Subject: tending arm for hub-turning cells

We are fitting out a wheel-hub plant where one arm stands between two lathes, takes blanks from a rack and brings finished hubs back. We need a floor-standing six-axis machine-tending arm of the 20 kg class with a twin gripper. The plant will repeat the cell, so we expect 60 a year.

The heaviest hub is 16 kg, on top of the gripper's own weight, and is carried alone. Hubs up to 8 kg are swapped in one visit, blank in one hand and finished part in the other. Hubs are up to 200 mm across and are held on a round spigot of 20 to 23 mm at their centre of mass. The chucks are 1,100 mm above the floor. At that height the wrist centre must reach 1,600 mm from the vertical axis, and the arm must turn 150 degrees each way. The three main axes need at least 130 degrees a second, the wrist axes 300. It works two shifts with a hub a minute, so it must be able to hold its load all day.

Its foot must fit on a concrete plinth of 760 x 560 mm. The site hoist takes 400 kg, and the arm has to go in as one lift. The air is full of coolant mist and chips, at 5 to 40 °C.

We supply the control cabinet with its drives and safety controller, on 400 V three-phase, and air at 6 bar. We want to unplug the arm at one point. The tool face must be ISO 9409-1-50-4-M6, and the arm must suit ISO 10218-1. If power or air fails, neither the arm nor the hub may drop.

You build machines in a general workshop. At this volume there will be no permanent moulds or casting dies, and two fitters assemble each arm.

The designer's answer:

**Reach sets the links**

The wrist centre must reach 1,600 mm at chuck height. I set the shoulder axis J2 315 mm ahead of the vertical axis J1. J2 to the elbow J3 is 680 mm. From there the wrist is 765 mm ahead and 215 mm up, which is 795 mm in a straight line. Fully stretched, that gives 315 + 680 + 795 = 1,790 mm.

With J2 on the J1 axis, the arm itself would have to be 315 mm longer for the same reach. The 16 kg hub and 7 kg tool alone would add 23 x 9.81 x 0.315 = 71 N m at J2.

A column lifts J2 to 930 mm, 170 mm below the chuck, so 1,780 mm of reach remains there. Without the column's 532 mm, reach at chuck height would fall to about 1,612 mm with the arm dead straight, a margin of only 12 mm.

**What each joint must hold**

The worst case for J2 is the arm stretched out level with 16 kg in one gripper. The pads lie 160 mm ahead of the wrist centre and 187 mm off the J6 axis, so up to 246 mm from J5. With estimated masses for lower arm, elbow, forearm, wrist, tool and hub, J2 holds (32 x 0.34 + 34 x 0.75 + 11 x 1.1 + 6 x 1.45 + 7 x 1.65 + 16 x 1.72) x 9.81 = about 940 N m.

- J1 and J2: a 10 N m motor through 141 to 1 at 80% gives about 1,120 N m all day. J2 therefore needs no balancer. J1 carries no weight in torque and uses the same drive.
- J3: about 350 N m asked; 5 N m through 121 to 1 gives 480.
- J4: about 60 N m asked with the wrist bent square; the reducer is rated at 122. Its bearings take 740 N m of tilt, and the loaded forearm asks about 240 at rest.
- J5: (16 x 0.246 + 7 x 0.16) x 9.81 = 50 N m asked, 63 rated.
- J6: 16 x 9.81 x 0.187 = 29 N m asked, 44 rated.

J1 to J4 have cycloidal reducers, whose own bearings carry the links. J5 and J6 have strain-wave units, which are light and short.

**Motors on the joints, not at the shoulder**

A parallel link would let the J3 motor sit at the shoulder and take weight off the elbow. But I want J3 to fold through 230 degrees, so that the arm can turn between the lathes folded up, and such a link locks before 180. So the J3 motor stands on its axis, and J2 pays for it with part of the 34 kg at the elbow.

J1 to J4 use frameless stators in our own housings, each with a spring brake and absolute encoder. The J1, J2 and J3 motors share one frame, with the same rear shield and cap. J5 and J6 are bought 400 W servos.

**The turret ties two axes together**

The turret holds two equal reducers at right angles, each against a 28 mm wall with its motor on the other side. It is ductile iron, because it sits near J1, where mass costs little torque and stiffness counts. Twelve M10 on a 184 mm circle hold each reducer case. At the 2,800 N m peak each carries 2,800 / 0.092 / 12 = 2.5 kN by friction. The J1 motor stands in an open scoop, so four drain holes let coolant out. They start at the cast floor, 3 mm above the motor's machined seat, so a shallow puddle stays round the motor's flange. The 206 mm spot face must grow to 240 mm, to take in the holes.

A lug under the turret meets a steel stop at 171 degrees. The J1 peak puts 2,800 / 0.124 = 23 kN on the post. With 31 mm of lever above its foot, the 28 x 22 mm section sees about 310 MPa, against 345 for S355 of this thickness. Struck at full speed, the post bends and is replaced. The stretched, loaded arm then brings over 600 J; whether the post stops it has to be worked out, and the post thickened if not.

**A flat lower arm that must not twist**

The lower arm runs beside the turret and elbow, so its load is offset and twists it. It is 68 mm deep and about 200 mm wide. As an open channel it would be simple to cast, but a closed box with walls of 8 to 12 mm is about 70 times stiffer in twist. That is worth a core and three plugged core holes. A356 keeps it light.

**One beam beside the wrist**

A forked forearm would need a second leg, a second bearing and seats bored in line. Instead, one beam 51 mm wide and 118 mm deep runs past the wrist, and the J5 reducer's crossed roller bearing carries the wrist alone.

A J5 motor on its own axis would add its 145 mm of length outside the beam, beside the wrist. A toothed belt of 400 mm span moves it back along the beam, clear of the J6 servo's swing. A 12 mm plate closes the beam and carries the whole J5 drive.

J6 is hollow, with a 16 mm bore. A standing steel tube takes four 4 mm air lines through it to a rotary union, so J6 never winds up its air.

**Two hands, back to back**

With both grippers pointing forward, the second hub would face the chuck too and foul it. Back to back, half a turn of J6 swaps them, and their own weights balance about J6.

Each gripper has a 56 mm piston with a 16 mm rod. At 6 bar it pulls 0.6 x π/4 x (56² - 16²) = about 1,350 N. Two levers turn that into 6.5 mm of travel per jaw. After friction I expect 560 N at each jaw, still to be measured. Right-angled prisms centre 17 to 26 mm. Over their four flanks, at a friction of 0.25, they hold 4 x 396 x 0.25 = about 400 N, against the hub's 157 N. That covers a hub at rest. But if a power cut brakes J2 while the stretched arm swings up, the load's 940 N m adds to the brake's 2,820. With an estimated inertia of 140 kg m², the hub is slowed at 1.72 x (2,820 + 940) / 140 = 46 m/s² and pulls with 16 x (46 - 9.81) = about 580 N. The grippers need larger pistons, sized for that stop, and as these outgrow the 64 mm wide bodies, bodies and bracket must widen too. J5 has 13 N m to spare for the added weight, enough for 8 kg at 160 mm; J2 would then hold about 1,070 of its 1,120 N m, so both must be worked out with the new grippers' mass.

**Sand, cutter and laser**

At 60 a year without permanent moulds, turret, lower arm, elbow housing and forearm are sand castings with at least 1.2 degrees of draft and 3 mm of stock on machined faces. Each reducer seat in them is bored in one set-up with its motor's pilot, because the reducer's input depends on that line. The column is square tube of 279.4 mm with 9.5 mm walls, welded to plates. Wrist, tool bracket and gripper bodies are milled from 6061, shafts turned from C45, covers laser-cut. The motor housings are sawn from an extruded profile.

**Leads, and what happens when power fails**

One connector low on the column carries power, signals, earth and air. The arm's own leads reach its fixed half from inside the column, and the loose half outside is for your cable. Corrugated conduits cross J1 to J5 in free loops.

Every axis has a brake. At J2 it holds 20 x 141 = 2,820 N m, three times the load; at J3, 8 x 121 = 968 N m, about 2.8 times. Bistable valves and a double check valve on each gripper keep the jaws shut without power or air.

**Building and servicing it**

The fitters build motors, elbow, forearm plate and grippers as bench groups. Then they work upward: column, base with J1 reducer, turret, lower arm, elbow, forearm, wrist, tool, leads. How long two fitters need for each arm is to be timed on the first. The forearm's root screws are reached through a capped hole in its bulkhead. Belt tension is checked under a cover, but changing the belt means taking the plate off its dowels. Four M16 threads in the floor plate take lifting eyes.

**Check against the brief**

- Reach at 1,100 mm: met, 1,780 mm.
- Turn: met by the axis, 170 degrees each way against 150; how the conduit loop follows it round the column is to be tested.
- 16 kg alone, or two of 8 kg, held all day: torque met by calculation on every axis. How our housings shed the motors' heat at 40 °C is to be tested. Tilt in the main bearings is worked out only for J4 and must be confirmed for the others. Two 16 kg hubs at once are not allowed.
- A hub a minute for two shifts: cycle time and reducer life to be tested.
- Spigot 20 to 23 mm: met, 17 to 26.
- Hub 200 mm across: its edge comes back to 60 mm ahead of the wrist centre, so its clearance to the wrist and conduit is to be tested with a real hub.
- Speed, 130 and 300 degrees a second asked: met; 130 to 150 on the main axes and 300 to 360 on the wrist, with motors at 3,000 to 4,800 rpm, inside their limits.
- Mass: not shown yet. An estimated 360 kg leaves 40 of the hoist's 400 for slings, eyes, their bosses and the larger grippers; these must be added up, and the first arm will be weighed.
- One lift: missed as yet. Four slings on the floor plate would carry the folded arm, but most of the weight is above the eyes, and it could tip over. The eyes must move up to the turret, above the folded arm's centre of mass. That point, the bosses for the eyes and the slings' way past the arm have to be worked out, and how it hangs is to be tested.
- Plinth: the plate fits, at 685 x 500 mm on 760 x 560. Its outer anchors stand only 75 mm from the plinth's long edges, so their hold in the concrete must be checked. The conduit loop hangs about 490 mm to one side of J1, beyond the plate, and needs that space.
- Tool face, 400 V, 6 bar: met; four M6 on a 50 mm circle, 400 V motors, and pistons reckoned at 6 bar.
- Single plug: met. Your cable ends in the loose half, outside the column, so unplugging it frees the whole arm. On the fixed half it would stay with the column, and only what stands above that would come free.
- No drop on failure: missed for a moving 16 kg hub, which needs the stronger grip; its pistons, levers, bodies and bracket have to be worked out. Otherwise provided for; brakes and check valves to be tested.
- Mist, chips, 5 to 40 °C: seals, O-rings and sealed lids protect the motors and reducers; to be tested. Chips can still enter the grippers through the slots of their guide plates, so the new ones need wipers along the jaws and a cover over the gap between them. The cable box's cover stands 1.5 mm off the box's edges. Mist would pass that gap, so rubber strips fill it, and sealing bushes grip the box's leads. The duct block on the elbow is open to the box through the conduit, so it has such bushes too, in 28 mm holes. That leaves 1.7 mm of rubber between the power leads of J3 and J4. Sealant closes the hole of its air supply, and must also fill the gaps between the four air lines where they leave the wrist's conduit through one hole. The column is open to the box too, through the large conduit, so a bead of sealant on the plinth must close the joint round the floor plate's 120 mm hole.
- ISO 10218-1: only J1 and J5 have hard stops. J2 and J3 rely on your two-channel safety controller. Assessment to be done on the complete cell.

The main weakness is stiffness. I estimate that the stretched, loaded arm rings at about 6 Hz. That is the price of the flat lower arm, and settling time at the chuck must be tested. If it costs us the hub a minute, the lower arm must become deeper than 68 mm.

The model that follows still has the present grippers, lifting eyes and J1 spot face. I won't release it until all three are changed.

design.py (build123d, millimetres) builds the pieces and their assembly, and ends with product, the parts list, where each made piece names the folder of its shop programs. Its other words: bodies: what moves as one, the first standing still; joins: how the copies of a body hold; joints: a tree, each at 0 in the pose drawn; loops: pins that close a linkage; couples: gears, screws, belts and cables; cables: drawn only; order: each copy with the way it comes from, and how far; show: about six seconds of the product at work; stands: false if it is held, hung or bolted down; mounted: what a wall, door or bench holds; yearly: how many are made in a year; spec: the ratings, loads, sizes and flows of such a product; drives: what moves each axis; tools: tool points with their payload. Part 1 of 5:

FILE: design.py
"""Six-axis machine-tending arm of the 20 kg class on its column, with a twin gripper."""

import math
from bisect import bisect
from functools import cache
from itertools import accumulate
from typing import NamedTuple

from build123d import *


# ---------------------------------------------------------------- axes
SHOULDER_X, SHOULDER_Z = 315, 930  # J2 ahead of J1 and above the floor
ARM_L = 680  # J2 to J3
ROLL_Z = 215  # J4 above J3
WRIST_X = 765  # J5 ahead of J3
ARM_LEAN, FOREARM_DIP, TOOL_DIP = 1, 3, 1
DRAFT = 1.2  # of the castings
STOCK = 3  # cast on where a face is machined
LEAD = 0.5  # chamfer into a seat
SPIGOT_PLAY, BEARING_GRIP, HOUSING_PLAY = 0.12, 0.006, 0.02  # a milled spigot; a bearing on its shaft (k5), and a motor's rear one in its seat (G6, with retaining compound)

# ---------------------------------------------------------------- screws
PITCH = {3: 0.5, 4: 0.7, 5: 0.8, 6: 1, 8: 1.25, 10: 1.5, 12: 1.75, 16: 2}
CLEAR = {3: 3.4, 4: 4.5, 5: 5.5, 6: 6.6, 8: 9, 10: 11, 12: 13.5, 16: 17.5}
COUNTERBORE = {3: 6.5, 4: 8, 5: 10, 6: 11, 8: 15, 10: 18, 12: 20, 16: 26}
CAP_HEAD = {3: (5.5, 2.5), 4: (7, 3), 5: (8.5, 4), 6: (10, 5), 8: (13, 6), 10: (16, 8), 12: (18, 10), 16: (24, 14)}  # ISO 4762: head, key
WASHERS = {6: (6.4, 12, 1.6), 10: (10.5, 20, 2), 12: (13, 24, 2.5)}  # ISO 7089
LOCK_WASHERS = {3: (3.4, 7, 1.8), 4: (4.4, 7.6, 1.8), 6: (6.5, 10.8, 1.8)}  # DIN 25201-4, under screws that clamp only sheet
BEARINGS = {"6205": (25, 52, 15, 33.6), "6003": (17, 35, 10, 22.8), "6001": (12, 28, 8, 17.1)}  # bore, outside, width, inner ring
ZERO_SLOT, ZERO_L = 6.4, 14  # each axis is mastered by a 6 mm pin laid in a groove on both sides of its joint

# ---------------------------------------------------------------- column and base
FLOOR_T, FLOOR_FRONT, FLOOR_BACK, FLOOR_HALF, FLOOR_CORNER = 19.05, 235, -450, 250, 30
FLOOR_HOLE = 120  # to reach the leads in the column
ANCHOR_D, ANCHORS = 18, [(x, y) for x in (-400, 185) for y in (-205, 0, 205)] + [(-105, y) for y in (-205, 205)]
LIFTING = [(x, y) for x in (-200, 120) for y in (-215, 215)]  # M16 for swivel eye bolts; most of the weight is above them and the robot could tip over, so they must move up to the turret before it is lifted
COLUMN_W, COLUMN_WALL, COLUMN_R, COLUMN_TOP = 279.4, 9.5, 19, 551
GUSSET_T, GUSSET_L, GUSSET_H, GUSSET_TOE, GUSSET_SPLAY = 12.7, 200, 200, 12, 22
THICK_PLATE = 25.4  # head and base are faced from it
HEAD_T, HEAD_HOLE, WELD_BEVEL = 24, 170, 5
BASE_W, BASE_T, BASE_CORNER, BASE_BOLTS, BASE_SUNK, BASE_RECESS = 280, 24, 10, 216, 9, 2
BASE_DOWELS, DOWEL_SLIDE = [(-120, 0), (120, 0)], 2  # the second dowel stands in a slot, so much longer than wide
J1_RANGE, J1_OVERRUN = 170, 1  # degrees each way, and on to the stop
STOP_AT, STOP_SIZE = (-20, -124), (22, 28, 46)  # the post bears J1's peak torque; struck at full speed it bends, takes up 600 J and is replaced
STOP_FOOT, STOP_SCREWS, STOP_SUNK = (84, 18), 60, 8  # the foot is keyed in the base
STOP_HEAD, BUFFER_T = (14, 13), 3  # between two rubber pads
PLUG_AT, PLUG_TILT, PLUG_SIZE, PLUG_SCREWS = (-60, 165), -20, (120, 56, 62), (130, 32)  # harness socket of size 24B on the column: x, z
PLUG_WAY, OUTLET_AT = 40, (60, 312)  # the arm's leads run from the socket's back through the column, and leave it by the large conduit: x, z


# ---------------------------------------------------------------- cycloidal reducers
class Cycloid(NamedTuple):
    od: float
    length: float
    pcd: float  # of the case's twelve screws
    screw: int
    carrier: float
    out_pcd: float  # of the carrier's screws
    out_screw: int
    play: float  # of the case in its seat


BIG, SMALL = Cycloid(208, 100, 184, 10, 160, 124, 12, 0.12), Cycloid(184, 88, 170, 8, 148, 112, 10, 0.04)
CASE_SCREWS, CARRIER_SCREWS = 12, 8
GEAR_WALL, GEAR_PILOT = 28, 6  # wall between motor and reducer, and the depth of the reducer's seat
PINION_HUB, PINION_D, PINION_END = 32, 24, 72  # the end is measured from the motor's flange
SEAL_CORD = 2  # O-ring in the case's face
GREASE_TURN, GREASE_DEEP, PILOT_SEAL_Z = 15, 9.5, -2
GREASE_SINK, SINK_PILOT, SINK_INSET, SINK_FLANK = 12, 4, 5, 3.5  # a countersink so far inside the carrier's rim; a grease way starts so far from its middle


# ---------------------------------------------------------------- flanged reducers of J4 (cycloidal), J5 and J6 (strain wave)
class Flanged(NamedTuple):
    od: float
    flange: float
    pcd: float
    screw: int
    body: float
    depth: float  # of the body below the flange
    out_z: float  # output face above the flange's seat
    out_d: float
    out_pcd: float
    out_screws: int
    out_screw: int
    recess: float  # pilot in the output
    bore: float  # through the output


HOLLOW = 16  # through the J6 drive, for the guide tube of the grippers' air
ROLL_GEAR = Flanged(115, 10, 102, 5, 90, 40, 21, 82, 68, 12, 6, 56, 12)  # its bearings take 740 N m of tilt; the loaded forearm asks 240 at rest
WAVE_25, WAVE_20 = Flanged(115, 9, 102, 4, 90, 27.5, 21, 76, 52, 8, 6, 40, 0), Flanged(95, 8, 84, 3, 74, 25.5, 19, 62, 46, 8, 4, 31, HOLLOW)
WAVE_SCREWS, WAVE_SPIGOT, WAVE_SHAFT, WAVE_HUB, WAVE_END = 12, 1.8, 14, 30, 1.8
HOLLOW_SHAFT, HOLLOW_FLAT, HOLLOW_HUB, HUB_SCREWS = 22, 10, 34, (17, 30)  # J6's hub has two set screws on the shaft's flat, so far from the motor's face

# ---------------------------------------------------------------- turret; its origin is the seat of the J1 reducer
TURRET_Z = COLUMN_TOP + HEAD_T + BASE_T - BASE_RECESS + BIG.length
POT_R, POT_WALL, POT_BAND, POT_BOTTOM, POT_TOP = 148, 11, 151, -22, 224
SKIRT_R, SKIRT_Z, SKIRT_CAST, SKIRT_WALL = 137, -50, -68, 15
SKIRT_NOTCH, NOTCH_Z = 60, -24  # on the near side
LUG_Z, LUG_R, LUG_BOSS = -62, 107, 32  # a lug under the skirt meets the stop block
POT_RIM = [(-160, 74), (-110, 88), (-30, 134), (60, 194), (125, POT_TOP)]  # side view of the scoop's rim
NECK_NEAR, NECK_FAR, NECK_HEEL, NECK_WALL, NECK_BLEND, NAPE_R = -68, 100, 196, 8, 28, 14
BOSS_R, BOSS_WALL, BOSS_NEAR, BOSS_FAR = 145, 8, -71, 134
J2_MOTOR_Y = -22
J2_Z = round(SHOULDER_Z - TURRET_Z)
SEAT_D = 206  # spot face under a motor and its ring of screws
BOX_PAD_X, BOX_PAD_HALF, BOX_PAD_Z = -150, 52, (8, 68)
BOX_SCREWS, BOX_LEADS, LEAD_HOLE = [(y, z) for y in (-41, 41) for z in (20, 56)], [(-16, 50), (16, 50)], 24
MARK_FLAT, MARK_HALF, MARK_Z = -146, 30, -6  # flat for the zero mark on the band
DRAIN_D, DRAIN_PCD = 6.6, 230  # in the scoop's floor
MARK_X, MARK_L, MARK_H, MARK_PAD = (2, 50), 30, 10, 24  # zero mark of J2, and the width of its mate on the lower arm

# ---------------------------------------------------------------- lower arm; origin on J2, z toward J3
ARM_WEB_Y, ARM_FAR_Y, ARM_FLANGE, ARM_EDGE, ARM_BLEND = 152, 220, 15, 7, 14
ARM_WEB, ARM_FAR_WALL, ARM_SIDE = 10, 8, 12  # walls of the closed box
ARM_BACK = [(-116, -78), (-198, 290), (-92, 694)]
ARM_FRONT = [(68, 120), (4, 335), (80, 634)]
EYE_R, EYE_Y, HUB_R, TOP_EYE_R = 143, BOSS_FAR + 2, 93, 100
J2_OUT_Y = J2_MOTOR_Y + GEAR_WALL + BIG.length
J3_MOTOR_Y = -60
J3_OUT_Y = J3_MOTOR_Y + GEAR_WALL + SMALL.length
ARM_PAD, ARM_RECESS = 19, 3  # under the carrier's screws
CORE_HOLES, CORE_PLUG, CORE_PLUG_T = [(-83, 205), (-94, 386), (-70, 550)], 60, 1.5  # in the far wall
ARM_CLAMPS, CLAMP_BOSS_D = [(-83, 287), (-54, 485)], 22
ARM_LUG = [(-60, 650), (-103, 690), (-104, 722), (-72, 756), (-30, 730)]

# ---------------------------------------------------------------- elbow housing; origin on J3
ELBOW_R, ELBOW_FAR = 101, J3_OUT_Y - ARM_RECESS - 2
TUBE_BACK, TUBE_CAST, NOSE_X = -129, -135, 162
TUBE = [(TUBE_BACK, 76), (10, 75), (90, 71), (NOSE_X + STOCK, 63)]  # x, radius
TUBE_WALL = 8
J4_MOTOR_X, J4_WALL = 69, 16
J4_SEAT_X = NOSE_X + 1 - ROLL_GEAR.out_z
STEM = [(-95, 15), (TUBE_BACK + 1, 150), (TUBE_BACK + 1, 190), (22, 190), (22, 125), (62, 70)]
STEM_HALF, STEM_RIB, STEM_PANEL = 50, 15, 8
WINDOW_X, WINDOW_HALF = -36, 44  # notch for the J4 terminal box
DECK_X, DECK_HALF, DECK_Z = (-118, 42), 30, 295
POST_X, POST_D, POST_H, POST_FOOT, POST_PCD = -92, 38, 90, 38.5, 28
DUCT_X, DUCT_SIZE, DUCT_SUNK, DUCT_SCREWS = -4, (80, 62, 88), 47, [(-28, -23), (28, -23), (-28, 23), (28, 23)]

# ---------------------------------------------------------------- forearm; origin on the J4 output
ROOT_X = J4_SEAT_X + ROLL_GEAR.out_z
FOREARM_L = WRIST_X - ROOT_X
BEAM_NEAR, BEAM_OPEN, BEAM_HALF, BEAM_WALL = -131, -80, 59, 7
FOREARM = [(-WAVE_SPIGOT - STOCK, -62, 62, -62, 62, 2, 0), (18, -65, 62, -62, 62, 2.2, 0), (50, -88, 60, -61, 61, 2.9, 0), (85, -113, 57, -60, 60, 4.2, 0),
           (120, -126, 53, -BEAM_HALF, BEAM_HALF, 6, 0), (170, BEAM_NEAR, 15, -BEAM_HALF, BEAM_HALF, 8, 0), (240, BEAM_NEAR, -40, -BEAM_HALF, BEAM_HALF, 8, 0),
           (FOREARM_L - 40, BEAM_NEAR, -40, -BEAM_HALF, BEAM_HALF, 8, 0), (FOREARM_L + BEAM_HALF, BEAM_NEAR, -40, -BEAM_HALF, BEAM_HALF, 8, 0)]
BULKHEAD_X, ROOT_PAD, ROOT_HOLE, ROOT_SEAT, ACCESS_D, ACCESS_CAP, ACCESS_PCD = 110, 13, 50, 82, 84, 104, 94
BELT_ROOM_X, BELT_ROOM_HALF = 160, 50
BEAM_BLEND = 24  # where the beam leaves the bulkhead
PLATE_X, PLATE_T, PLATE_HALF = 138, 12, 58
PLATE_SCREWS = [(x, z) for x in (152, 280, 405, 530) for z in (-48, 48)]
PLATE_DOWELS = [(215, 48), (495, 48)]
BELT_SPAN, PULLEY_TEETH, BELT_PITCH, BELT_W, BELT_Y = 400, 30, 5, 9, -104  # HTD 5M
J5_MOTOR_SUNK, BELT_TAKE_UP = 4, 8
NUT_PLATE_T, NUT_PLATE_HOLE = 7.94, 36
BELT_WINDOWS, BELT_WINDOW_HALF, BELT_COVER_X, BELT_COVER_HALF, BELT_COVER_INSET = [(256, 316), (344, 509)], 29, (241, 524), 41, 5.5


# ---------------------------------------------------------------- servo motors of J1 to J4
class Motor(NamedTuple):
    width: float  # of the cap
    flats: float  # of the housing
    diagonal: float
    length: float
    cap: float  # its depth
    flange: float
    square: bool  # a square flange
    pilot: float
    stator: float
    stack: float
    rotor: float
    rotor_bore: float
    shaft: float
    shaft_end: float
    front: str  # bearings
    rear: str
    seal: tuple
    brake: tuple  # outside, length, screw circle, screw, bore
    tie: int
    tie_pcd: float


MAIN = Motor(115, 112, 128, 246, 56, 152, False, 95, 100, 75, 62, 40, 19, 45, "6205", "6003", (25, 40, 7), (103, 43, 90, 5, 19), 5, 115)
ELBOW_MOTOR = MAIN._replace(length=198, flange=120, square=True, stack=35)
ROLL_MOTOR = Motor(90, 86, 100, 215, 50, 114, False, 70, 70, 60, 44, 28, WAVE_SHAFT, 62, "6003", "6001", (17, 30, 7), (76, 32, 66, 4, 14), 4, 89)
MOUNT_PCD, MOUNT_SCREW, ROLL_MOUNT = 140, 6, (32, 99)
SHIELD_T, PILOT_H, SPIGOT_H, BRAKE_STEP, CAP_SPIGOT, TIE_L = 12, 4, 4, 3, 10, 16
FRONT_BEARING_Z, REAR_BEARING_Z = 7, 12  # from the mounting face; the shoulder in the rear shield
PRELOAD_GAP, WAVE_T = 2, 0.5  # a wave washer under the front bearing takes up the stack's tolerance
STACK_Z, WINDING_H, WINDING_RIM, AIR_GAP = 34, 12, 4, 0.6
BRAKE_HUB_L, TAIL_D, TAIL_L = 20, 10, 28
ENCODER_D, ENCODER_H, ENCODER_PCD, CODE_DISC = 46, 22, 38, 28
RIB_W, RIB_DEEP, RIB_AT = 4, 2.5, (0.17, 0.24)  # grooves along the housing, as a share of its width
CAP_CORNER, CAP_RING_H, CAP_RINGS, CAP_ROOF = 10, 1.5, (0.72, 0.5), 8
KEYS = {19: (6, 3.5, 2.8), 14: (5, 3, 2.3)}  # DIN 6885 by shaft: width, depth in the shaft and in the hub
OUT_KEY_L, BRAKE_KEY_L = 22, 16
TERMINAL_SIZE, TERMINAL_SLANT, TERMINAL_WALL, TERMINAL_FLOOR = (100, 82, 52), 26, 7, 4
TERMINAL_X, TERMINAL_SCREWS, TERMINAL_WAY, GLAND_Y = 26, 36, 14, 20
LID_T, LID_INSET = 3.04, 5.5
BOARD_X, BOARD_SIZE, BOARD_Z, BOARD_SCREWS, TERMINAL_Y = 44, (32, 66, 1.6), 10, 60, (-12.5, 6.2)
BOARD_PLUGS = {"power": (3.5, TERMINAL_Y[0], 24), "brake": (5.5, TERMINAL_Y[1], 10), "feedback": (5.5, 18.6, 8), "encoder": (-10.5, 18.6, 8)}  # upright and keyed: x, y, height when plugged


# ---------------------------------------------------------------- bought servos of J5 and J6
class Servo(NamedTuple):
    width: float
    length: float
    pilot: float
    pcd: float
    shaft: float
    shaft_end: float
    plug: tuple


BEND_SERVO, FLANGE_SERVO = Servo(60, 145, 50, 70, WAVE_SHAFT, 35, (16, 30, 50)), Servo(80, 150, 70, 90, HOLLOW_SHAFT, 35, (22, 44, 110))
SERVO_FLANGE, SERVO_CAP = 10, 45
PULLEY_W, PULLEY_RIM, PULLEY_FLANGE, PULLEY_HUB, PULLEY_HUB_L = 11, 1.5, 51, 33, 8

# ---------------------------------------------------------------- wrist; origin where J5 and J6 cross
WAVE_SEAT_Y = BEAM_OPEN + PLATE_T
WRIST_NEAR, WRIST_FAR, WRIST_BACK, WRIST_FRONT, WRIST_HALF, WRIST_CORNER = WAVE_SEAT_Y + WAVE_25.out_z, 48, -40, 44, 52, 4
WRIST_ROOM, WRIST_WALL, WRIST_COVER, WRIST_COVER_SCREWS = 68, 9, (78, 92), (62, 76)
J5_RANGE, J5_OVERRUN = 120, 3  # degrees each way from straight, and on to the stop
J5_STOP_AT, J5_STOP_FOOT, J5_STOP_SUNK, J5_STOP_SCREWS = 67.5, (18, 56, 15), 2, 40  # behind J5; the foot is keyed in the forearm plate
J5_TONGUE, J5_TONGUE_Z, J5_BUFFER_L = (30, 16), (14, 20), 16  # it reaches over the reducer's screws, with a rubber pad on each side
WRIST_LUG_H, WRIST_LUG_REACH, WRIST_LUG_HEEL = 6.5, (45.5, 60), (40, 24)  # two lugs on the wrist body meet the pads
FLANGE_D, FLANGE_L, FLANGE_BORE, FLANGE_SUNK = 70, 19, 24, 7
ISO_D, ISO_L, ISO_RECESS, ISO_PCD, ISO_DOWEL = 63, 6, 31.5, 50, 6  # ISO 9409-1-50-4-M6
FLANGE_X = WRIST_FRONT + WAVE_20.out_z + FLANGE_L
GUIDE_D, GUIDE_WALL = 14.287, 1.2  # a standing tube takes the four air lines through J6's motor and reducer
HOLDER_D, HOLDER_L, HOLDER_SEAT, HOLDER_THROAT, HOLDER_PCD = 48, 16, 11, 12, 34  # on the back of the J6 servo
UNION_STEM, UNION_SPINDLE, UNION_SOCKET, UNION_FLOOR, UNION_NOSE = (24, 1.5, 12), 16, (21, 34), 18, 66  # the stem is M24 x 1.5

# ---------------------------------------------------------------- tool; origin on the flange
BRACKET_L, BRACKET_HALF, BRACKET_W, BRACKET_LEG, BRACKET_CORNER = 129, 55, 64, 17, 12
BRACKET_WEB, BRACKET_SUNK = 5, 3  # the web lies below the near side
BRACKET_WINDOW = (24, 88, 32, 12)  # from, to, half height, corner
GRIPPER_X = 78
GRIP_L, GRIP_W, GRIP_H, STEM_L, STEM_H, GRIP_CHAMFER = 150, BRACKET_W, 55, 102, 19, 10
GUIDE_T, GUIDE_SLOT, GUIDE_SCREWS = 4.76, (140, 18.6), [(x, y) for x in (-65, -12, 12, 65) for y in (-19.5, 19.5)]
BORE_D, BORE_TOP, ROD_D, ROD_NECK, ROD_SEAL_Z, PISTON_Z, PISTON_H = 56, 19.5, 16, 6, 22.5, 5.5, 6
CORD, GROOVE_W, GROOVE_DEEP = 1.5, 2, 1.2
END_CAP_D, END_CAP_H = 60, 3
PIVOT_X, PIVOT_Z, PIVOT_D, PIVOT_L, MOUNT_X, MOUNT_SEAT = 27.5, 33, 8, 80, 42.5, 12
LEVER_T, LEVER_HUB, LEVER_IN, LEVER_UP, LEVER_NOSES, LEVER_SWING = 8, 7, 21, 17, (3, 3.5), 11
STROKE = BORE_TOP - PISTON_Z - PISTON_H
JAW_Z, JAW_W, JAW_NECK, JAW_X, JAW_FOOT, JAW_TOP, FINGER_SCREWS = 46, 28, 18, (4, 62), (2, 68), 60.3, (38, 54)
FINGER = [(9, 0), (62, 0), (62, 13), (20, 13, 6), (20, 48, 4), (23, 51), (23, 84, 4), (1, 84, 4), (1, 64), (6, 60, 4), (6, 51), (9, 48, 4)]
FINGER_W, PAD_Z = 24, (60, 84)
VEE_X, VEE_R = 12, 3.5  # a right-angled prism along each pad centres round work of 17 to 26
TEETH_Z, TEETH_GAP, TEETH_DEEP, TEETH_CUTTER = range(63, 79, 3), 2, 1.2, 22  # grooves across the prism's flanks
PASSAGE_D, PORT_Z, PORT_PITCH = 3.3, 12, 14.4  # the cylinder's two ports, on the far side
CHECK_SIZE, CHECK_SCREWS, PORT_SEAL = (70, 24, 14), 48, 4  # the check valve on them

# ---------------------------------------------------------------- cable box, valves and conduits
BOX_Y, BOX_Z, BOX_DEEP, BOX_T, BOX_LIP, BOX_BEND = (-120, 148), (5.5, 80.5), 82, 3.04, 24, 3
COVER_T, COVER_BEND = 1.52, 1.5
SHELF_X, SHELF_HALF, SHELF_T = (-200, -20), 45, 7.94
VALVES_X, VALVES_SIZE, VALVE_SCREWS, SWITCH_X = -84, (130, 84, 68), (-140, -28), -175
DUCT_OUT_Z, DUCT_IN_Z, DUCT_ROOM, DUCT_AIR = 62, 40, (44, 76), (-8, 14)
DUCT_WAY, DUCT_LEADS, DUCT_SPREAD = 28, (5.2, 4.7), 1.3  # holes for sealing bushes; in these the motor leads lie so far from the middle, and the air tubes are spread
BIG_CONDUIT, ARM_CONDUIT, CONDUIT = (50, 52), (40, 42.5), (32, 36)  # thread of the fitting, outside of the hose; their leads fill them to under 45%
FITTING_WALL, FITTING_FLANGE, FITTING_SCREWS = 3, (56, 76, 8), 62
KNEE_TURN, KNEE_R = 45, 45  # the fitting on the duct block turns the hose forward, away from the lower arm when J3 folds back
CLIP_REACH, CLIP_T, CLIP_W = 34, 3, 20
HOLD_REACH, HOLD_W, HOLD_SCREWS, HOLD_INSERT, BRANCH_D, BRANCH_Z = 30, 40, 18, 6, 26, 50  # end holder and tee of the wrist's conduit
POWER_D = {"J1": 9.5, "J2": 9.5, "J3": 8.5, "J4": 8.5, "J5": 7.5, "J6": 7.5}  # screened leads with four cores of 1, 0.75 or 0.5 mm2 and a brake pair
FEEDBACK_D, SIGNAL_D, WIRES_D, TUBE_D, SUPPLY_D, SHEATH_END = 6, 4, 3, 4, 8, 22
BIG_BUNDLE, ARM_BUNDLE, WRIST_BUNDLE = 32, 26, 17  # the circles that the leads of each conduit pack into
TIE_AT, TIE_WAY, TIE_W, TIE_T, TIE_HEAD = (120, -115, 237), (-1, 0.3, 0), 3.6, 1.2, (6.4, 6.2, 4.6)  # on the leads of J2
LEAD_WAY, BUSH_L, BUSH_GRIP = 6, 8, 0.2
TAG_T, TAG_L = 0.8, 12
BOX_EARTH, TERMINAL_EARTH, PLATE_EARTH, WRIST_EARTH = (0, 20), (21, -29.8), (305, -50), (-30, -38)  # earth screws
EARTH_COLOUR, SUPPLY_COLOUR = "#8ab820 plastic", "#b8b090 plastic"
TUBE_COLOURS = ["#8fd8c8 plastic", "#e0a030 plastic", "#8fd8c8 plastic", "#9ed4e0 plastic"]
MAIN_RATIO, ELBOW_RATIO, ROLL_RATIO, BEND_RATIO, FLANGE_RATIO = 141, 121, 67, 80, 80


# ================================================================ sketches and features
def sin(degrees):
    return math.sin(math.radians(degrees))


def cos(degrees):
    return math.cos(math.radians(degrees))


def facing(way, x=0, y=0, z=0):
    """A plane through x, y, z whose normal points that way."""
    normal = {"X": (1, 0, 0), "Y": (0, 1, 0), "Z": (0, 0, 1)}[way[1]]
    return Plane((x, y, z), (0, 1, 0) if way[1] == "X" else (1, 0, 0), Vector(normal) * (1 if way[0] == "+" else -1))


def ring(pcd, count, start=0):
    return [(pcd / 2 * cos(start + 360 * k / count), pcd / 2 * sin(start + 360 * k / count)) for k in range(count)]


def corners(along, across):
    return [(i * along / 2, j * across / 2) for i in (-1, 1) for j in (-1, 1)]


def flipped(places):
    """Places on a face, as seen from its other side."""
    return [(u, -v) for u, v in places]


def outline(points, plane=Plane.XY, rounded=0):
    """A closed sketch through points. A point with a third number has a corner of that radius."""
    with BuildSketch() as sketch:
        with BuildLine():
            Polyline(*[p[:2] for p in points], close=True)
        make_face()
        for p in points:
            if radius := p[2] if len(p) > 2 else rounded:
                fillet(sketch.vertices().sort_by_distance((*p[:2], 0))[0], radius)
    return plane * sketch.sketch


def oblong(along, across, radius=0, plane=Plane.XY):
    return outline([(-along / 2, -across / 2), (along / 2, -across / 2), (along / 2, across / 2), (-along / 2, across / 2)], plane, radius)


def turned(profile, plane=Plane.XY, mode=Mode.ADD):
    """Revolves a profile of (radius, height) about the plane's normal."""
    half = Plane(plane.origin, plane.x_dir, -plane.y_dir)
    return revolve(outline(profile, half), Axis(plane.origin, plane.z_dir), mode=mode)


def tube(bore, od, low, high):
    return [(bore / 2, low), (od / 2, low), (od / 2, high), (bore / 2, high)]


def seat(face, d, depth, lead=LEAD):
    """A round seat sunk in a face, with its lead-in."""
    mouth = [(d / 2, -lead), (d / 2 + lead, 0)] if lead else [(d / 2, 0)]
    turned([(0, -depth), (d / 2, -depth), *mouth, (0, 0)], face, Mode.SUBTRACT)


def drafted(sketch, near, far, draft=DRAFT):
    """A sketch on Plane.XZ drawn out to both sides of the parting, as a solid."""
    halves = [Solid.extrude_taper(sketch.face(), Vector(0, y, 0), draft) for y in (near, far)]
    return halves[0].fuse(halves[1])


def flask(x0, x1, z0, z1):
    """A drafted box that gives flat ends their draft."""
    return drafted(outline([(x0, z0), (x1, z0), (x1, z1), (x0, z1)], Plane.XZ), -200, 200)


def blend(part, radius):
    """Fillets the seam that the last feature has made."""
    fillet(part.edges(Select.NEW), radius)


class Holes(NamedTuple):
    face: Plane  # its normal points out of the metal
    at: list
    d: float
    depth: float
    pitch: float = 0  # of a thread
    through: bool = False
    head: tuple = ()  # counterbore: diameter and depth
    sink: float = 0  # countersink's diameter
    reamed: bool = False

    def places(self, below=0):
        """Where each screw sits."""
        return [self.face.location * Pos(u, v, -below - (self.head[1] if self.head else 0)) for u, v in self.at]

    def pilot(self):
        """Diameter and depth of what is drilled first."""
        if not self.pitch:
            return self.d, self.depth
        return math.ceil(round((self.d - self.pitch) * 10, 3)) / 10, self.depth + (0 if self.through else 3 * self.pitch)


def tapped(face, at, m, depth, through=False):
    return Holes(face, at, m, depth, PITCH[m], through)


def passing(face, at, m, depth, sunk=0):
    return Holes(face, at, CLEAR[m], depth, through=True, head=(COUNTERBORE[m], sunk) if sunk else ())


def countersunk(face, at, m, depth):
    return Holes(face, at, CLEAR[m], depth, through=True, sink=2.24 * m)


def zero_mark(face, at, length=ZERO_L):
    """Half a hole along an edge."""
    return Holes(face, [at], ZERO_SLOT, length)


def drill(*patterns):
    """Cuts patterns of holes in the part that is being built."""
    bits = []
    for h in patterns:
        r, (pilot, deep) = h.d / 2, h.pilot()
        profile = [(0, -deep), (pilot / 2, -deep), (pilot / 2, -h.depth), (r, -h.depth)] if deep > h.depth else [(0, -h.depth), (r, -h.depth)]
        if h.head:
            profile += [(r, -h.head[1]), (h.head[0] / 2, -h.head[1]), (h.head[0] / 2, 0)]
        else:
            profile += [(r, r - h.sink / 2), (h.sink / 2, 0)] if h.sink else [(r, 0)]
        bit = Solid.revolve(outline([*profile, (0, 0)], Plane.XZ).face(), 360, Axis.Z)
        bits += [bit.moved(h.face.location * Pos(u, v)) for u, v in h.at]
    add(bits, mode=Mode.SUBTRACT)


def threads(*patterns):
    """The tapped holes of a bought unit, for the parts list."""
    ends = lambda h, u, v, z: [round(c, 3) for c in h.face.from_local_coords((u, v, z))]
    return [{"male": False, "d": h.d, "pitch": h.pitch, "from": ends(h, u, v, 0), "to": ends(h, u, v, -h.depth)} for h in patterns for u, v in h.at]


# ================================================================ lofted bodies
def section(x, y0, y1, z0, z1, n, mid, slope):
    """The outline across X at x. n: 2 an ellipse, 8 nearly square. Both halves lean in from mid by slope, the draft."""
    y, half, edges = (y0 + y1) / 2, (y1 - y0) / 2, []
    for high in (z1 - mid, z0 - mid):
        lean = min(slope * abs(high), 0.6 * half)
        turns = [k * math.pi / 400 for k in range(401)]
        rise = [abs(math.sin(t)) ** (2 / n) if 0 < k < 400 else 0 for k, t in enumerate(turns)]
        fine = [Vector(x, y + (half - lean * r) * math.copysign(abs(math.cos(t)) ** (2 / n), math.cos(t)), mid + high * r) for t, r in zip(turns, rise)]
        run = [0, *accumulate((b - a).length for a, b in zip(fine, fine[1:]))]
        spots = [(bisect(run, s := run[-1] * k / 20) - 1, s) for k in range(1, 20)]
        points = [fine[0], *(fine[i] + (fine[i + 1] - fine[i]) * ((s - run[i]) / (run[i + 1] - run[i])) for i, s in spots), fine[-1]]
        ways = [Vector(0, -lean, way * high).normalized() * (run[-1] / 20) for way in (1, -1)]
        edges.append(Edge.make_spline(points, ways, parameters=list(range(21)), scale=False))
    return Wire(edges)


def even(rows, count):
    """Rows at even steps, on curves that pass through the given ones and never overshoot them."""
    steps = [math.hypot(b[0] - a[0], max(abs(v - u) for u, v in zip(a[1:5], b[1:5]))) for a, b in zip(rows, rows[1:])]
    rates = [[(v - u) / h for u, v in zip(a, b)] for a, b, h in zip(rows, rows[1:], steps)]
    slopes = [rates[0], *([2 * p * q / (p + q) if p * q > 0 else 0 for p, q in zip(a, b)] for a, b in zip(rates, rates[1:])), rates[-1]]
    out = []
    for i in range(count):
        s, k = i * sum(steps) / (count - 1), 0
        while k < len(steps) - 1 and s > steps[k]:
            s, k = s - steps[k], k + 1
        t, h = s / steps[k], steps[k]
        out.append([(1 + 2 * t) * (1 - t) ** 2 * a + t * (1 - t) ** 2 * h * p + t * t * (3 - 2 * t) * b + t * t * (t - 1) * h * q
                    for a, b, p, q in zip(rows[k], rows[k + 1], slopes[k], slopes[k + 1])])
    return out


def body(rows, count, wall=0, barrel=0):
    """A smooth solid along X through rows (x, y0, y1, z0, z1, n, mid), or the room inside its wall. barrel rounds the far end about Y."""
    if wall:
        slope = lambda k, i: (rows[min(k + 1, len(rows) - 1)][i] - rows[max(k - 1, 0)][i]) / (rows[min(k + 1, len(rows) - 1)][0] - rows[max(k - 1, 0)][0])
        rows = [(r[0], *(r[i] + wall * math.hypot(1, slope(k, i)) * (1 if i % 2 else -1) for i in range(1, 5)), *r[5:]) for k, r in enumerate(rows)]
    if barrel:
        x, y0, y1, z0, z1, n, mid = rows[-1]
        rows = rows[:-1] + [(x - barrel * (1 - math.sqrt(1 - f * f)), y0, y1, z0 * f, z1 * f, n, mid) for f in (1, 0.99, 0.97, 0.93, 0.87, 0.8, 0.7, 0.6, 0.5, 0.4, 0.3, 0.2, 0.12)]
    return Solid.make_loft([section(*r, math.tan(math.radians(DRAFT + 0.5))) for r in even(rows, count)])


# ================================================================ standard parts
def hexagon(across_flats, plane=Plane.XY):
    return outline(ring(across_flats / cos(30), 6), plane)


def shank(m, length):
    return [(0, -length), (0.38 * m, -length), (m / 2, 0.12 * m - length)]


@cache
def cap_screw(m, length):
    head, key = CAP_HEAD[m]
    with BuildPart() as screw:
        turned([*shank(m, length), (m / 2, 0), (head / 2, 0), (head / 2, 0.9 * m), (0.45 * head, m), (0, m)])
        extrude(hexagon(key, Plane.XY.offset(m)), -0.55 * m, mode=Mode.SUBTRACT)
    return screw.part


@cache
def countersunk_screw(m, length):
    with BuildPart() as screw:
        turned([*shank(m, length), (m / 2, -0.62 * m), (1.12 * m, 0), (0, 0)])
        extrude(hexagon(CAP_HEAD[m][1] - 0.5), -0.44 * m, mode=Mode.SUBTRACT)
    return screw.part


@cache
def set_screw(m, length):
    with BuildPart() as screw:
        turned([*shank(m, length), (m / 2, 0), (0, 0)])
        extrude(hexagon(m / 2), -0.58 * m, mode=Mode.SUBTRACT)
    return screw.part


def nut(m, across_flats, height):
    with BuildPart() as part:
        extrude(hexagon(across_flats), height)
        Hole(m / 2)
    return part.part


def make_lock_nut():
    with BuildPart() as part:
        extrude(hexagon(13), 6.8)
        turned([(0, 6), (6.1, 6), (6.1, 8.3), (5.2, 9.2), (0, 9.2)])
        Hole(PIVOT_D / 2)
    return part.part


def sleeve(bore, od, length):
    with BuildPart() as part:
        turned(tube(bore, od, 0, length))
    return part.part


def dowel_pin(d, length):
    with BuildPart() as pin:
        turned([(0, 0), (d / 2 - 0.3, 0), (d / 2, 1), (d / 2, length - 1), (d / 2 - 0.3, length), (0, length)])
    return pin.part


@cache
def o_ring(bore, cord):
    with BuildPart() as part:
        Torus((bore + cord) / 2, cord / 2)
    return part.part


def bearing_inner(name):
    bore, _, width, land = BEARINGS[name]
    return sleeve(bore, land, width)


def bearing_outer(name):
    _, od, width, land = BEARINGS[name]
    return sleeve(land + 0.6, od, width)


def wave_washer(name):
    """Three waves, drawn 0.3 into the bearing that they press."""
    od, rise = BEARINGS[name][1] - 0.8, PRELOAD_GAP + 0.3 - WAVE_T
    edges = [Edge.make_spline([Vector(x, y, rise * (1 - cos(45 * k)) / 2) for k, (x, y) in enumerate(ring(d, 24))], periodic=True) for d in (0.82 * od, od)]
    with BuildPart() as washer:
        add(Solid.extrude(Face.make_surface_from_curves(*edges), (0, 0, WAVE_T)))
    return washer.part


def make_earth_tag():
    with BuildPart() as tag:
        turned(tube(0, 8, 0, TAG_T))
        extrude(outline([(-1.5, 0), (1.5, 0), (1.5, 7), (-1.5, 7)]), TAG_T)
        turned(tube(0, 3.6, 6, TAG_L), facing("+Y", z=1.9))
        Hole(2.15)
    return tag.part


def shaft_seal(bore, od, width):
    """Its lip and open side, at z = 0, face the grease."""
    with BuildPart() as seal:
        turned([(bore / 2, 1), (bore / 2, 3), (bore / 2 + 1.5, width), (od / 2, width), (od / 2, 0), (od / 2 - 1.5, 0), (od / 2 - 1.5, width - 1.5), (bore / 2 + 2.6, width - 1.5), (bore / 2 + 2.2, 1)])
    return seal.part


def keyway(shaft, length, z, tight=0.02):
    """A round-ended slot of fit P9 on the +X side of a shaft, seen on its floor."""
    width, deep, _ = KEYS[shaft]
    with BuildSketch() as slot:
        SlotOverall(length, width - tight, rotation=90)
    return facing("+X", shaft / 2 - deep, 0, z) * slot.sketch


def parallel_key(shaft, length):
    with BuildPart() as key:
        extrude(keyway(shaft, length, 0, 0), KEYS[shaft][0])
    return key.part


def keyed_bore(shaft, low, high):
    width, _, deep = KEYS[shaft]
    turned(tube(0, shaft, low, high), mode=Mode.SUBTRACT)
    extrude(outline([(0, -width / 2), (shaft / 2 + deep, -width / 2), (shaft / 2 + deep, width / 2), (0, width / 2)], Plane.XY.offset(low)), high - low, dir=(0, 0, 1), mode=Mode.SUBTRACT)


def make_gland():
    with BuildPart() as gland:
        turned([(0, -8), (8, -8), (8, 1), (7.6, 1), (7.6, 5.5), (10.6, 5.5), (10.6, 19), (10, 20.1), (7.6, 25), (0, 25)])
        extrude(hexagon(19), 3.5)
        Hole(5)
    return gland.part


KNEE = Pos(KNEE_R, 0, 0) * Rot(0, KNEE_TURN, 0) * Pos(-KNEE_R, 0, 0)  # the flanged fitting's socket


def conduit_fitting(thread, hose, flanged=False):
    with BuildPart() as fitting:
        r, rim, bore = hose / 2, hose / 2 + (4.5 if flanged else 6), thread / 2 - FITTING_WALL
        stem = [(bore, 0)] if flanged else [(bore, -12), (thread / 2, -12), (thread / 2, 0)]
        turned([*stem, (rim, 0), (rim, 9), (r + 4, 10), (r + 4, 24), (rim, 25), (rim, 36), (r + 3, 42), (r + 0.3, 42), (r + 0.3, 14), (bore, 14)], Plane(KNEE) if flanged else Plane.XY)
        if flanged:
            extrude(oblong(*FITTING_FLANGE[:2], 20), FITTING_FLANGE[2])
            for radius, mode in ((r, Mode.ADD), (bore, Mode.SUBTRACT)):
                with BuildSketch():
                    Circle(radius)
                revolve(axis=Axis((KNEE_R, 0, 0), (0, 1, 0)), revolution_arc=KNEE_TURN, mode=mode)
            drill(FITTING_HOLES)
    return fitting.part


def hose_height(conduit):
    """Of a clipped hose's middle, above the clip's seat."""
    return conduit[1] / 2 + 0.3 + CLIP_T


def hose_band(conduit, reach):
    """A band round a conduit that runs along Y, with a foot at the origin."""
    with BuildSketch() as band:
        with Locations((reach, hose_height(conduit))):
            Circle(hose_height(conduit))
        add(outline([(-11, 0), (reach, 0), (reach, 2 * CLIP_T), (-11, 2 * CLIP_T)]))
        with Locations((reach, hose_height(conduit))):
            Circle(hose_height(conduit) - CLIP_T, mode=Mode.SUBTRACT)
    return Plane.XZ * band.sketch


def make_conduit_clip():
    with BuildPart() as clip:
        extrude(hose_band(ARM_CONDUIT, CLIP_REACH), CLIP_W / 2, both=True)
        drill(CLIP_HOLE)
    return clip.part


def insert_ways(face, ways, depth):
    return [Holes(face, [at], d + 0.2, depth, through=True) for at, d in ways.values()]


def make_conduit_end():
    """A locking ring holds the hose by its corrugations, and a sealing insert grips each lead."""
    with BuildPart() as end:
        extrude(hose_band(CONDUIT, HOLD_REACH), HOLD_W / 2, both=True)
        turned(tube(0, CONDUIT[1] + CLIP_T, -HOLD_INSERT, 0), END_FACE)
        drill(HOLD_HOLES, *insert_ways(END_FACE, END_WAYS, HOLD_INSERT))
    return end.part


def make_conduit_tee():
    """It locks a hose at each end; the J5 leads and an earth wire leave by the sealing insert of its branch."""
    with BuildPart() as tee:
        extrude(hose_band(CONDUIT, HOLD_REACH), HOLD_W / 2, both=True)
        turned(tube(0, BRANCH_D, hose_height(CONDUIT) + CONDUIT[1] / 4 - BRANCH_Z, 0), BRANCH_FACE)
        turned(tube(0, CONDUIT[1] + 0.6, -HOLD_W, 0), END_FACE, Mode.SUBTRACT)
        drill(HOLD_HOLES, *insert_ways(BRANCH_FACE, BRANCH_WAYS, BRANCH_Z - hose_height(CONDUIT)))
    return tee.part


def make_cable_tie():
    """Round the two leads of J2, which run along Z."""
    with BuildPart() as tie:
        with BuildSketch():
            SlotOverall(POWER_D["J2"] + FEEDBACK_D + 2 * TIE_T + 1, POWER_D["J2"] + 2 * TIE_T + 0.4)
            SlotOverall(POWER_D["J2"] + FEEDBACK_D + 1, POWER_D["J2"] + 0.4, mode=Mode.SUBTRACT)
        extrude(amount=TIE_W / 2, both=True)
        extrude(oblong(*TIE_HEAD[:2], 1.2, facing("+Y", y=POWER_D["J2"] / 2 + 0.4)), TIE_HEAD[2])
    return tie.part


def make_core_plug():
    with BuildPart() as plug:
        r, t = CORE_PLUG / 2 + 0.1, CORE_PLUG_T
        turned([(0, -ARM_FAR_WALL), (r, -ARM_FAR_WALL, 2 * t), (r, 0), (r - t, 0), (r - t, t - ARM_FAR_WALL, t), (0, t - ARM_FAR_WALL)])
    return plug.part


def make_lead_bush(hole, ways):
    """A band under its rim grips the hole, and each lead has a tight way of its own."""
    r, band = hole / 2, (hole + BUSH_GRIP) / 2
    with BuildPart() as bush:
        turned([(0, -BUSH_L), (r - 0.4, -BUSH_L), (r - 0.05, 1 - BUSH_L), (r - 0.05, -BOX_T), (band, LEAD - BOX_T), (band, 0), (r + 2, 0), (r + 2, 1.5), (0, 1.5)])
        drill(*insert_ways(facing("+Z", z=1.5), dict(enumerate(ways)), BUSH_L + 1.5))
    return bush.part


def make_push_in_fitting():
    with BuildPart() as fitting:
        extrude(hexagon(8), 5)
        turned([(0, -4), (2.5, -4), (2.5, 5), (4.4, 5), (4.4, 17), (0, 17)])
        turned([(0, -4), (1, -4), (1, 7), (TUBE_D / 2, 7), (TUBE_D / 2, 17), (0, 17)], mode=Mode.SUBTRACT)
    return fitting.part


def make_anchor():
    with BuildPart() as anchor:  # stud, large washer and nut; its end in the concrete is left off
        turned([(0, -FLOOR_T), (8, -FLOOR_T), (8, 0), (25, 0), (25, 4), (8, 4), (8, 26), (6.5, 28), (0, 28)])
        extrude(hexagon(24, Plane.XY.offset(4)), 14)
    return anchor.part


def hexagon_bolt(m, length, across_flats, height):
    with BuildPart() as bolt:
        turned([*shank(m, length), (m / 2, 0), (0, 0)])
        extrude(hexagon(across_flats), height)
    return bolt.part


CLIP_HOLE = passing(facing("+Z", z=2 * CLIP_T), [(0, 0)], 8, 2 * CLIP_T)
HOLD_HOLES = CLIP_HOLE._replace(at=[(0, -HOLD_SCREWS / 2), (0, HOLD_SCREWS / 2)])
FITTING_HOLES = passing(facing("+Z", z=FITTING_FLANGE[2]), [(0, -FITTING_SCREWS / 2), (0, FITTING_SCREWS / 2)], 5, FITTING_FLANGE[2])
END_FACE, BRANCH_FACE = facing("+Y", HOLD_REACH, HOLD_W / 2, hose_height(CONDUIT)), facing("+Z", HOLD_REACH, 0, BRANCH_Z)
TUBE_PACK = corners(TUBE_D + 0.1, TUBE_D + 0.1)  # four tubes side by side
END_WAYS = {"power": ((-9, 2), POWER_D["J6"]), "feedback": ((9, 2), FEEDBACK_D), "earth": ((0, 10), WIRES_D), "air": ((0, -8), 2.5 * TUBE_D)}
BRANCH_WAYS = {"power": ((0, -5), POWER_D["J5"]), "feedback": ((0, 6), FEEDBACK_D), "earth": ((-8, 1), WIRES_D)}
LEAD_BUSHES = {"Lead bush": (LEAD_HOLE, [((0, 4.5), POWER_D["J1"]), ((0, -4.5), FEEDBACK_D)]),
               "Motor lead bush": (DUCT_WAY, [((x * DUCT_LEADS[0], y * DUCT_LEADS[1]), d) for x in (-1, 1) for y, d in ((-1, POWER_D["J3"]), (1, FEEDBACK_D))]),
               "Valve lead bush": (DUCT_WAY, [*(((DUCT_SPREAD * x, DUCT_SPREAD * y), TUBE_D) for x, y in TUBE_PACK), ((-8.4, 0), SIGNAL_D), ((8.4, 0), SIGNAL_D)])}


# ================================================================ cycloidal reducers; z runs from the case's seat to the output
def case_taps(gear):
    return tapped(facing("-Z"), ring(gear.pcd, CASE_SCREWS), gear.screw, 2.2 * gear.screw)


def carrier_taps(gear):
    return tapped(facing("+Z", z=gear.length), ring(gear.out_pcd, CARRIER_SCREWS), gear.out_screw, 2 * gear.out_screw)


def seal_bore(gear):
    return gear.carrier + 5


def cycloid_case(gear):
    r, bore, end, groove = (gear.od - gear.play) / 2, gear.carrier / 2 + 0.4, gear.length - 6, seal_bore(gear) / 2
    with BuildPart() as case:
        turned([(bore, 0), (groove - 0.3, 0), (groove - 0.3, 0.8 * SEAL_CORD), (groove + SEAL_CORD + 0.3, 0.8 * SEAL_CORD), (groove + SEAL_CORD + 0.3, 0),
                (r - 0.8, 0), (r, 0.8), (r, end - 1), (r - 1, end), (bore, end)])
        drill(case_taps(gear))
    return case.part


def cycloid_carrier(gear):
    r, room = gear.carrier / 2 - 0.02, PINION_END - GEAR_WALL + 1.5
    with BuildPart() as carrier:
        turned([(PINION_HUB / 2 + 2, 2), (r, 2), (r, gear.length - 0.8), (r - 0.8, gear.length), (30, gear.length), (30, gear.length - 8), (0, gear.length - 8),
                (0, room), (PINION_D / 2 + 0.5, room), (PINION_D / 2 + 0.5, room - 20), (PINION_HUB / 2 + 2, room - 20)])
        drill(carrier_taps(gear))
    return carrier.part


def cycloid_pinion():
    """The reducer's input gear, in the motor's coordinates."""
    with BuildPart() as pinion:
        neck = -MAIN.shaft_end - 6
        turned([(0, -PINION_END), (PINION_D / 2, -PINION_END), (PINION_D / 2, neck), (PINION_HUB / 2, neck), (PINION_HUB / 2, -PILOT_H - 1), (0, -PILOT_H - 1)])
        keyed_bore(MAIN.shaft, -MAIN.shaft_end - 1, 0)
        drill(PINION_HOLE)
    return pinion.part


PINION_HOLE = passing(facing("-Z", z=-PINION_END), [(0, 0)], 6, PINION_END - MAIN.shaft_end, 7)


# ================================================================ flanged reducers; z runs from the flange's seat to the output
def flanged_holes(gear):
    return passing(facing("+Z", z=gear.flange), ring(gear.pcd, WAVE_SCREWS, 15), gear.screw, gear.flange)


def output_taps(gear):
    return tapped(facing("+Z", z=gear.out_z), ring(gear.out_pcd, gear.out_screws), gear.out_screw, 2 * gear.out_screw + 1)


def flanged_housing(gear):
    r, top, bore = gear.body / 2 - 0.01, gear.out_z - 1, WAVE_HUB / 2 + 0.5
    with BuildPart() as housing:
        turned([(bore, -gear.depth), (r - 0.8, -gear.depth), (r, 0.8 - gear.depth), (r, 0), (gear.od / 2, 0), (gear.od / 2, gear.flange), (r, gear.flange), (r, top - 0.8), (r - 0.8, top),
                (gear.out_d / 2 + 0.45, top), (gear.out_d / 2 + 0.45, 2), (bore, 2)])
        drill(flanged_holes(gear))
    return housing.part


def flanged_output(gear):
    with BuildPart() as output:
        turned(tube(gear.bore, gear.out_d, WAVE_END + 0.5, gear.out_z))
        seat(facing("+Z", z=gear.out_z), gear.recess, 2, 0.3)
        drill(output_taps(gear))
    return output.part


ROLL_HUB_Z, FLANGE_MOTOR_Z = J4_MOTOR_X - J4_SEAT_X, WRIST_BACK - WRIST_FRONT  # where the motors' faces lie
ROLL_HUB_HOLE = passing(facing("+Z", z=WAVE_END), [(0, 0)], 5, WAVE_END - ROLL_HUB_Z - ROLL_MOTOR.shaft_end)
HUB_TAPS = tapped(facing("+X", HOLLOW_HUB / 2, 0, FLANGE_MOTOR_Z), [(0, z) for z in HUB_SCREWS], 5, (HOLLOW_HUB - HOLLOW_SHAFT) / 2 + 1, through=True)


def make_roll_reducer_input():
    """Keyed, and drawn against the motor shaft's shoulder by an end screw."""
    shoulder = ROLL_HUB_Z + PILOT_H + 1
    with BuildPart() as hub:
        turned([(0, shoulder), (13, shoulder), (13, -20), (WAVE_HUB / 2, -20), (WAVE_HUB / 2, WAVE_END), (0, WAVE_END)])
        keyed_bore(WAVE_SHAFT, shoulder, ROLL_HUB_Z + ROLL_MOTOR.shaft_end + 1)
        drill(ROLL_HUB_HOLE)
    return hub.part


def make_flange_reducer_input():
    """A hollow wave generator."""
    shoulder, floor, neck = FLANGE_MOTOR_Z + PILOT_H, FLANGE_MOTOR_Z + FLANGE_SERVO.shaft_end + 1, -WAVE_20.depth - 10
    with BuildPart() as hub:
        turned([(HOLLOW_SHAFT / 2, shoulder), (HOLLOW_HUB / 2, shoulder), (HOLLOW_HUB / 2, neck), (WAVE_HUB / 2, neck), (WAVE_HUB / 2, WAVE_END), (HOLLOW / 2, WAVE_END), (HOLLOW / 2, floor), (HOLLOW_SHAFT / 2, floor)])
        drill(HUB_TAPS)
    return hub.part


def wave_shaft():
    """A wave generator with a keyed shaft for a pulley."""
    collar = BELT_Y + PULLEY_W / 2 + PULLEY_RIM - WAVE_SEAT_Y
    with BuildPart() as shaft:
        turned([(0, collar - 22), (WAVE_SHAFT / 2, collar - 22), (WAVE_SHAFT / 2, collar), (WAVE_HUB / 2, collar), (WAVE_HUB / 2, WAVE_END), (0, WAVE_END)])
        extrude(keyway(WAVE_SHAFT, BRAKE_KEY_L, collar - 11), 6, mode=Mode.SUBTRACT)
    return shaft.part


# ================================================================ belt drive of J5; the belt's middle is z = 0
PULLEY_R = PULLEY_TEETH * BELT_PITCH / math.pi / 2 - 0.57
PULLEY_TAP = tapped(facing("-X", -PULLEY_HUB / 2, 0, PULLEY_W / 2 + PULLEY_RIM + PULLEY_HUB_L / 2), [(0, 0)], 4, (PULLEY_HUB - WAVE_SHAFT) / 2 + 1, through=True)

def make_pulley():
    """One flange only: the two pulleys have it on opposite sides, and the belt slides on sideways."""
    rim = PULLEY_W / 2 + PULLEY_RIM
    with BuildPart() as pulley:
        with BuildSketch():
            Circle(PULLEY_R)
            with PolarLocations(PULLEY_R - 0.6, PULLEY_TEETH):
                Circle(1.55, mode=Mode.SUBTRACT)
        extrude(amount=rim, both=True)
        turned(tube(0, PULLEY_FLANGE, PULLEY_W / 2, rim))
        turned(tube(0, PULLEY_HUB, rim, rim + PULLEY_HUB_L))
        keyed_bore(WAVE_SHAFT, -rim, rim + PULLEY_HUB_L)
        drill(PULLEY_TAP)
    return pulley.part


def make_belt():
    with BuildPart() as belt:  # its teeth are left off
        with BuildSketch():
            SlotCenterToCenter(BELT_SPAN, 2 * PULLEY_R + 3.5)
            SlotCenterToCenter(BELT_SPAN, 2 * PULLEY_R, mode=Mode.SUBTRACT)
        extrude(amount=BELT_W / 2, both=True)
    return belt.part


# ================================================================ bought servos; z runs back from the mounting face
def octagon(flats, diagonal, plane=Plane.XY, rounded=0):
    a, b = flats / 2, diagonal / math.sqrt(2) - flats / 2
    return outline([(a, -b), (a, b), (b, a), (-b, a), (-a, b), (-a, -b), (-b, -a), (b, -a)], plane, rounded)


def servo_holes(servo):
    return passing(facing("+Z", z=SERVO_FLANGE), ring(servo.pcd, 4, 45), 5, SERVO_FLANGE)


def servo_case(servo):
    high, wide, long = servo.plug
    with BuildPart() as case:
        extrude(oblong(servo.width, servo.width, 6), SERVO_FLANGE)
        extrude(octagon(servo.width, servo.pcd - 10, rounded=4), servo.length - SERVO_CAP)
        turned(tube(0, servo.pilot - 0.02, -3, 0))
        extrude(oblong(high + 2, wide, 3, facing("+Z", servo.width / 2 + high / 2 - 1, 0, max(servo.length - SERVO_CAP - long, 14))), min(long, servo.length - SERVO_CAP - 14))
        turned([(0, -3), (servo.shaft / 2 + 2.1, -3), (servo.shaft / 2 + 2.1, 14.9), (14.2, 14.9), (14.2, 80), (0, 80)], mode=Mode.SUBTRACT)
        drill(servo_holes(servo))
        if servo == FLANGE_SERVO:
            turned(tube(0, HOLLOW, -servo.shaft_end, servo.length), mode=Mode.SUBTRACT)
    return case.part


CAP_TAPS = tapped(facing("+Z", z=FLANGE_SERVO.length), ring(HOLDER_PCD, 2, 90), 4, 10)


def servo_cap(servo):
    high, wide, _ = servo.plug
    with BuildPart() as cap:
        extrude(octagon(servo.width, servo.pcd - 10, Plane.XY.offset(servo.length - SERVO_CAP), 4), SERVO_CAP)
        extrude(oblong(high + 2, wide, 3, facing("+Z", servo.width / 2 + high / 2 - 1, 0, servo.length - SERVO_CAP)), SERVO_CAP)
        if servo == FLANGE_SERVO:
            turned(tube(0, HOLLOW, -servo.shaft_end, servo.length), mode=Mode.SUBTRACT)
            drill(CAP_TAPS)
    return cap.part


def servo_shaft(servo):
    r = servo.shaft / 2
    with BuildPart() as shaft:
        turned([(0, -servo.shaft_end), (r - 1, -servo.shaft_end), (r, 1 - servo.shaft_end), (r, -PILOT_H), (r + 2, -PILOT_H), (r + 2, 15), (14, 15), (14, 79.9), (0, 79.9)])
        if servo == FLANGE_SERVO:
            turned(tube(0, HOLLOW, -servo.shaft_end, servo.length), mode=Mode.SUBTRACT)
            extrude(oblong(servo.shaft, 2 * (servo.shaft_end - 10), 0, facing("-Y", 0, -HOLLOW_FLAT, -servo.shaft_end)), 2, mode=Mode.SUBTRACT)
        else:
            extrude(keyway(WAVE_SHAFT, BRAKE_KEY_L, 10 - servo.shaft_end), 6, mode=Mode.SUBTRACT)
    return shaft.part


# ================================================================ valves and the harness socket
VALVE_HOLES = passing(facing("+Z", z=18), [(x - VALVES_X, y) for x in VALVE_SCREWS for y in (-36, 36)], 5, 18)
VALVE_Y = (-20, 0, 20)
VALVE_PORTS = tapped(facing("-X", -VALVES_SIZE[0] / 2, 0, 10), [(y, 0) for y in (-24, -8, 8, 24)], 5, 6)


def make_valve_island():
    long, wide, high = VALVES_SIZE
    with BuildPart() as island:
        extrude(oblong(long, wide, 3), 18)
        for y in VALVE_Y:
            extrude(oblong(long - 50, 18, 2, facing("+Z", 14, y, 18)), high - 24)
            turned(tube(0, 9, high - 6, high - 1), facing("+Z", 0, y))
        extrude(oblong(34, 60, 2, facing("+Z", -long / 2 + 20, 0, 18)), high - 18)
        extrude(hexagon(22, facing("-Y", 0, -29, 40)), 12)  # air inlet
        turned(tube(0, 16, 12, 26), facing("-Y", 0, -29, 40))
        drill(VALVE_HOLES, VALVE_PORTS)
    return island.part


def make_solenoids():
    with BuildPart() as coils:
        extrude(oblong(60, 30, 2, facing("-X", 3 - VALVES_SIZE[0] / 2, 0, 36)), 34)
        for y in VALVE_Y:
            extrude(oblong(17, 26, 2, facing("-X", -VALVES_SIZE[0] / 2 - 31, y, 36)), 44)
            extrude(oblong(22, 15, 2, facing("+Z", -VALVES_SIZE[0] / 2 - 60, y, 49)), 20)
    return coils.part


def make_pressure_switch():
    with BuildPart() as switch:
        turned(tube(4, 8, -SHELF_T, 0))
        extrude(hexagon(22), 10)
        extrude(oblong(32, 32, 4, Plane.XY.offset(10)), 52)
        turned(tube(0, 16, 62, 78))
    return switch.part


PLUG_HOLES = passing(facing("+Z", z=5), corners(*PLUG_SCREWS), 4, 5)


def make_harness_socket():
    """Housing and hood of a multipole connector; the cabinet's cable enters the hood from +Y."""
    long, wide, high = PLUG_SIZE
    with BuildPart() as socket:
        extrude(oblong(PLUG_SCREWS[0] + 12, wide, 6), 5)
        extrude(oblong(long, wide, 8), high + 4)
        fillet(socket.faces().sort_by(Axis.Z)[-1].edges(), 5)
        extrude(oblong(long + 5, 22, 2, Plane.XY.offset(18)), 16)  # locking lever
        mouth = facing("+Y", 0, wide / 2, high / 2 + 3)
        turned([(0, -2), (29, -2), (29, 16), (27.5, 18), (27.5, 26), (30, 28), (30, 46), (0, 46)], mouth)
        turned(tube(0, BIG_CONDUIT[1] + 0.6, 24, 46), mouth, Mode.SUBTRACT)
        drill(PLUG_HOLES)
    return socket.part


UNION_PORTS = Holes(facing("+Z", z=UNION_NOSE), corners(6.4, 6.4), TUBE_D, 10)
SPINDLE_TAP = tapped(facing("+X", UNION_SOCKET[0] / 2, 0, 7 - UNION_SOCKET[1]), [(0, 0)], 3, (UNION_SOCKET[0] - GUIDE_D) / 2 + 0.5, through=True)


def make_air_union():
    """The housing turns with the tool; four push-in ports stand in its nose."""
    thread, _, stem = UNION_STEM
    with BuildPart() as union:
        turned([(0, -stem), (thread / 2, -stem), (thread / 2, 0), (18, 0), (18, 10), (23, 10), (23, 48), (20, 52), (14, 53), (14, 57), (10, 61), (9, UNION_NOSE), (0, UNION_NOSE)])
        seat(facing("-Z", z=-stem), UNION_SPINDLE + 0.1, stem + 45.1, 0)
        drill(UNION_PORTS)
    return union.part
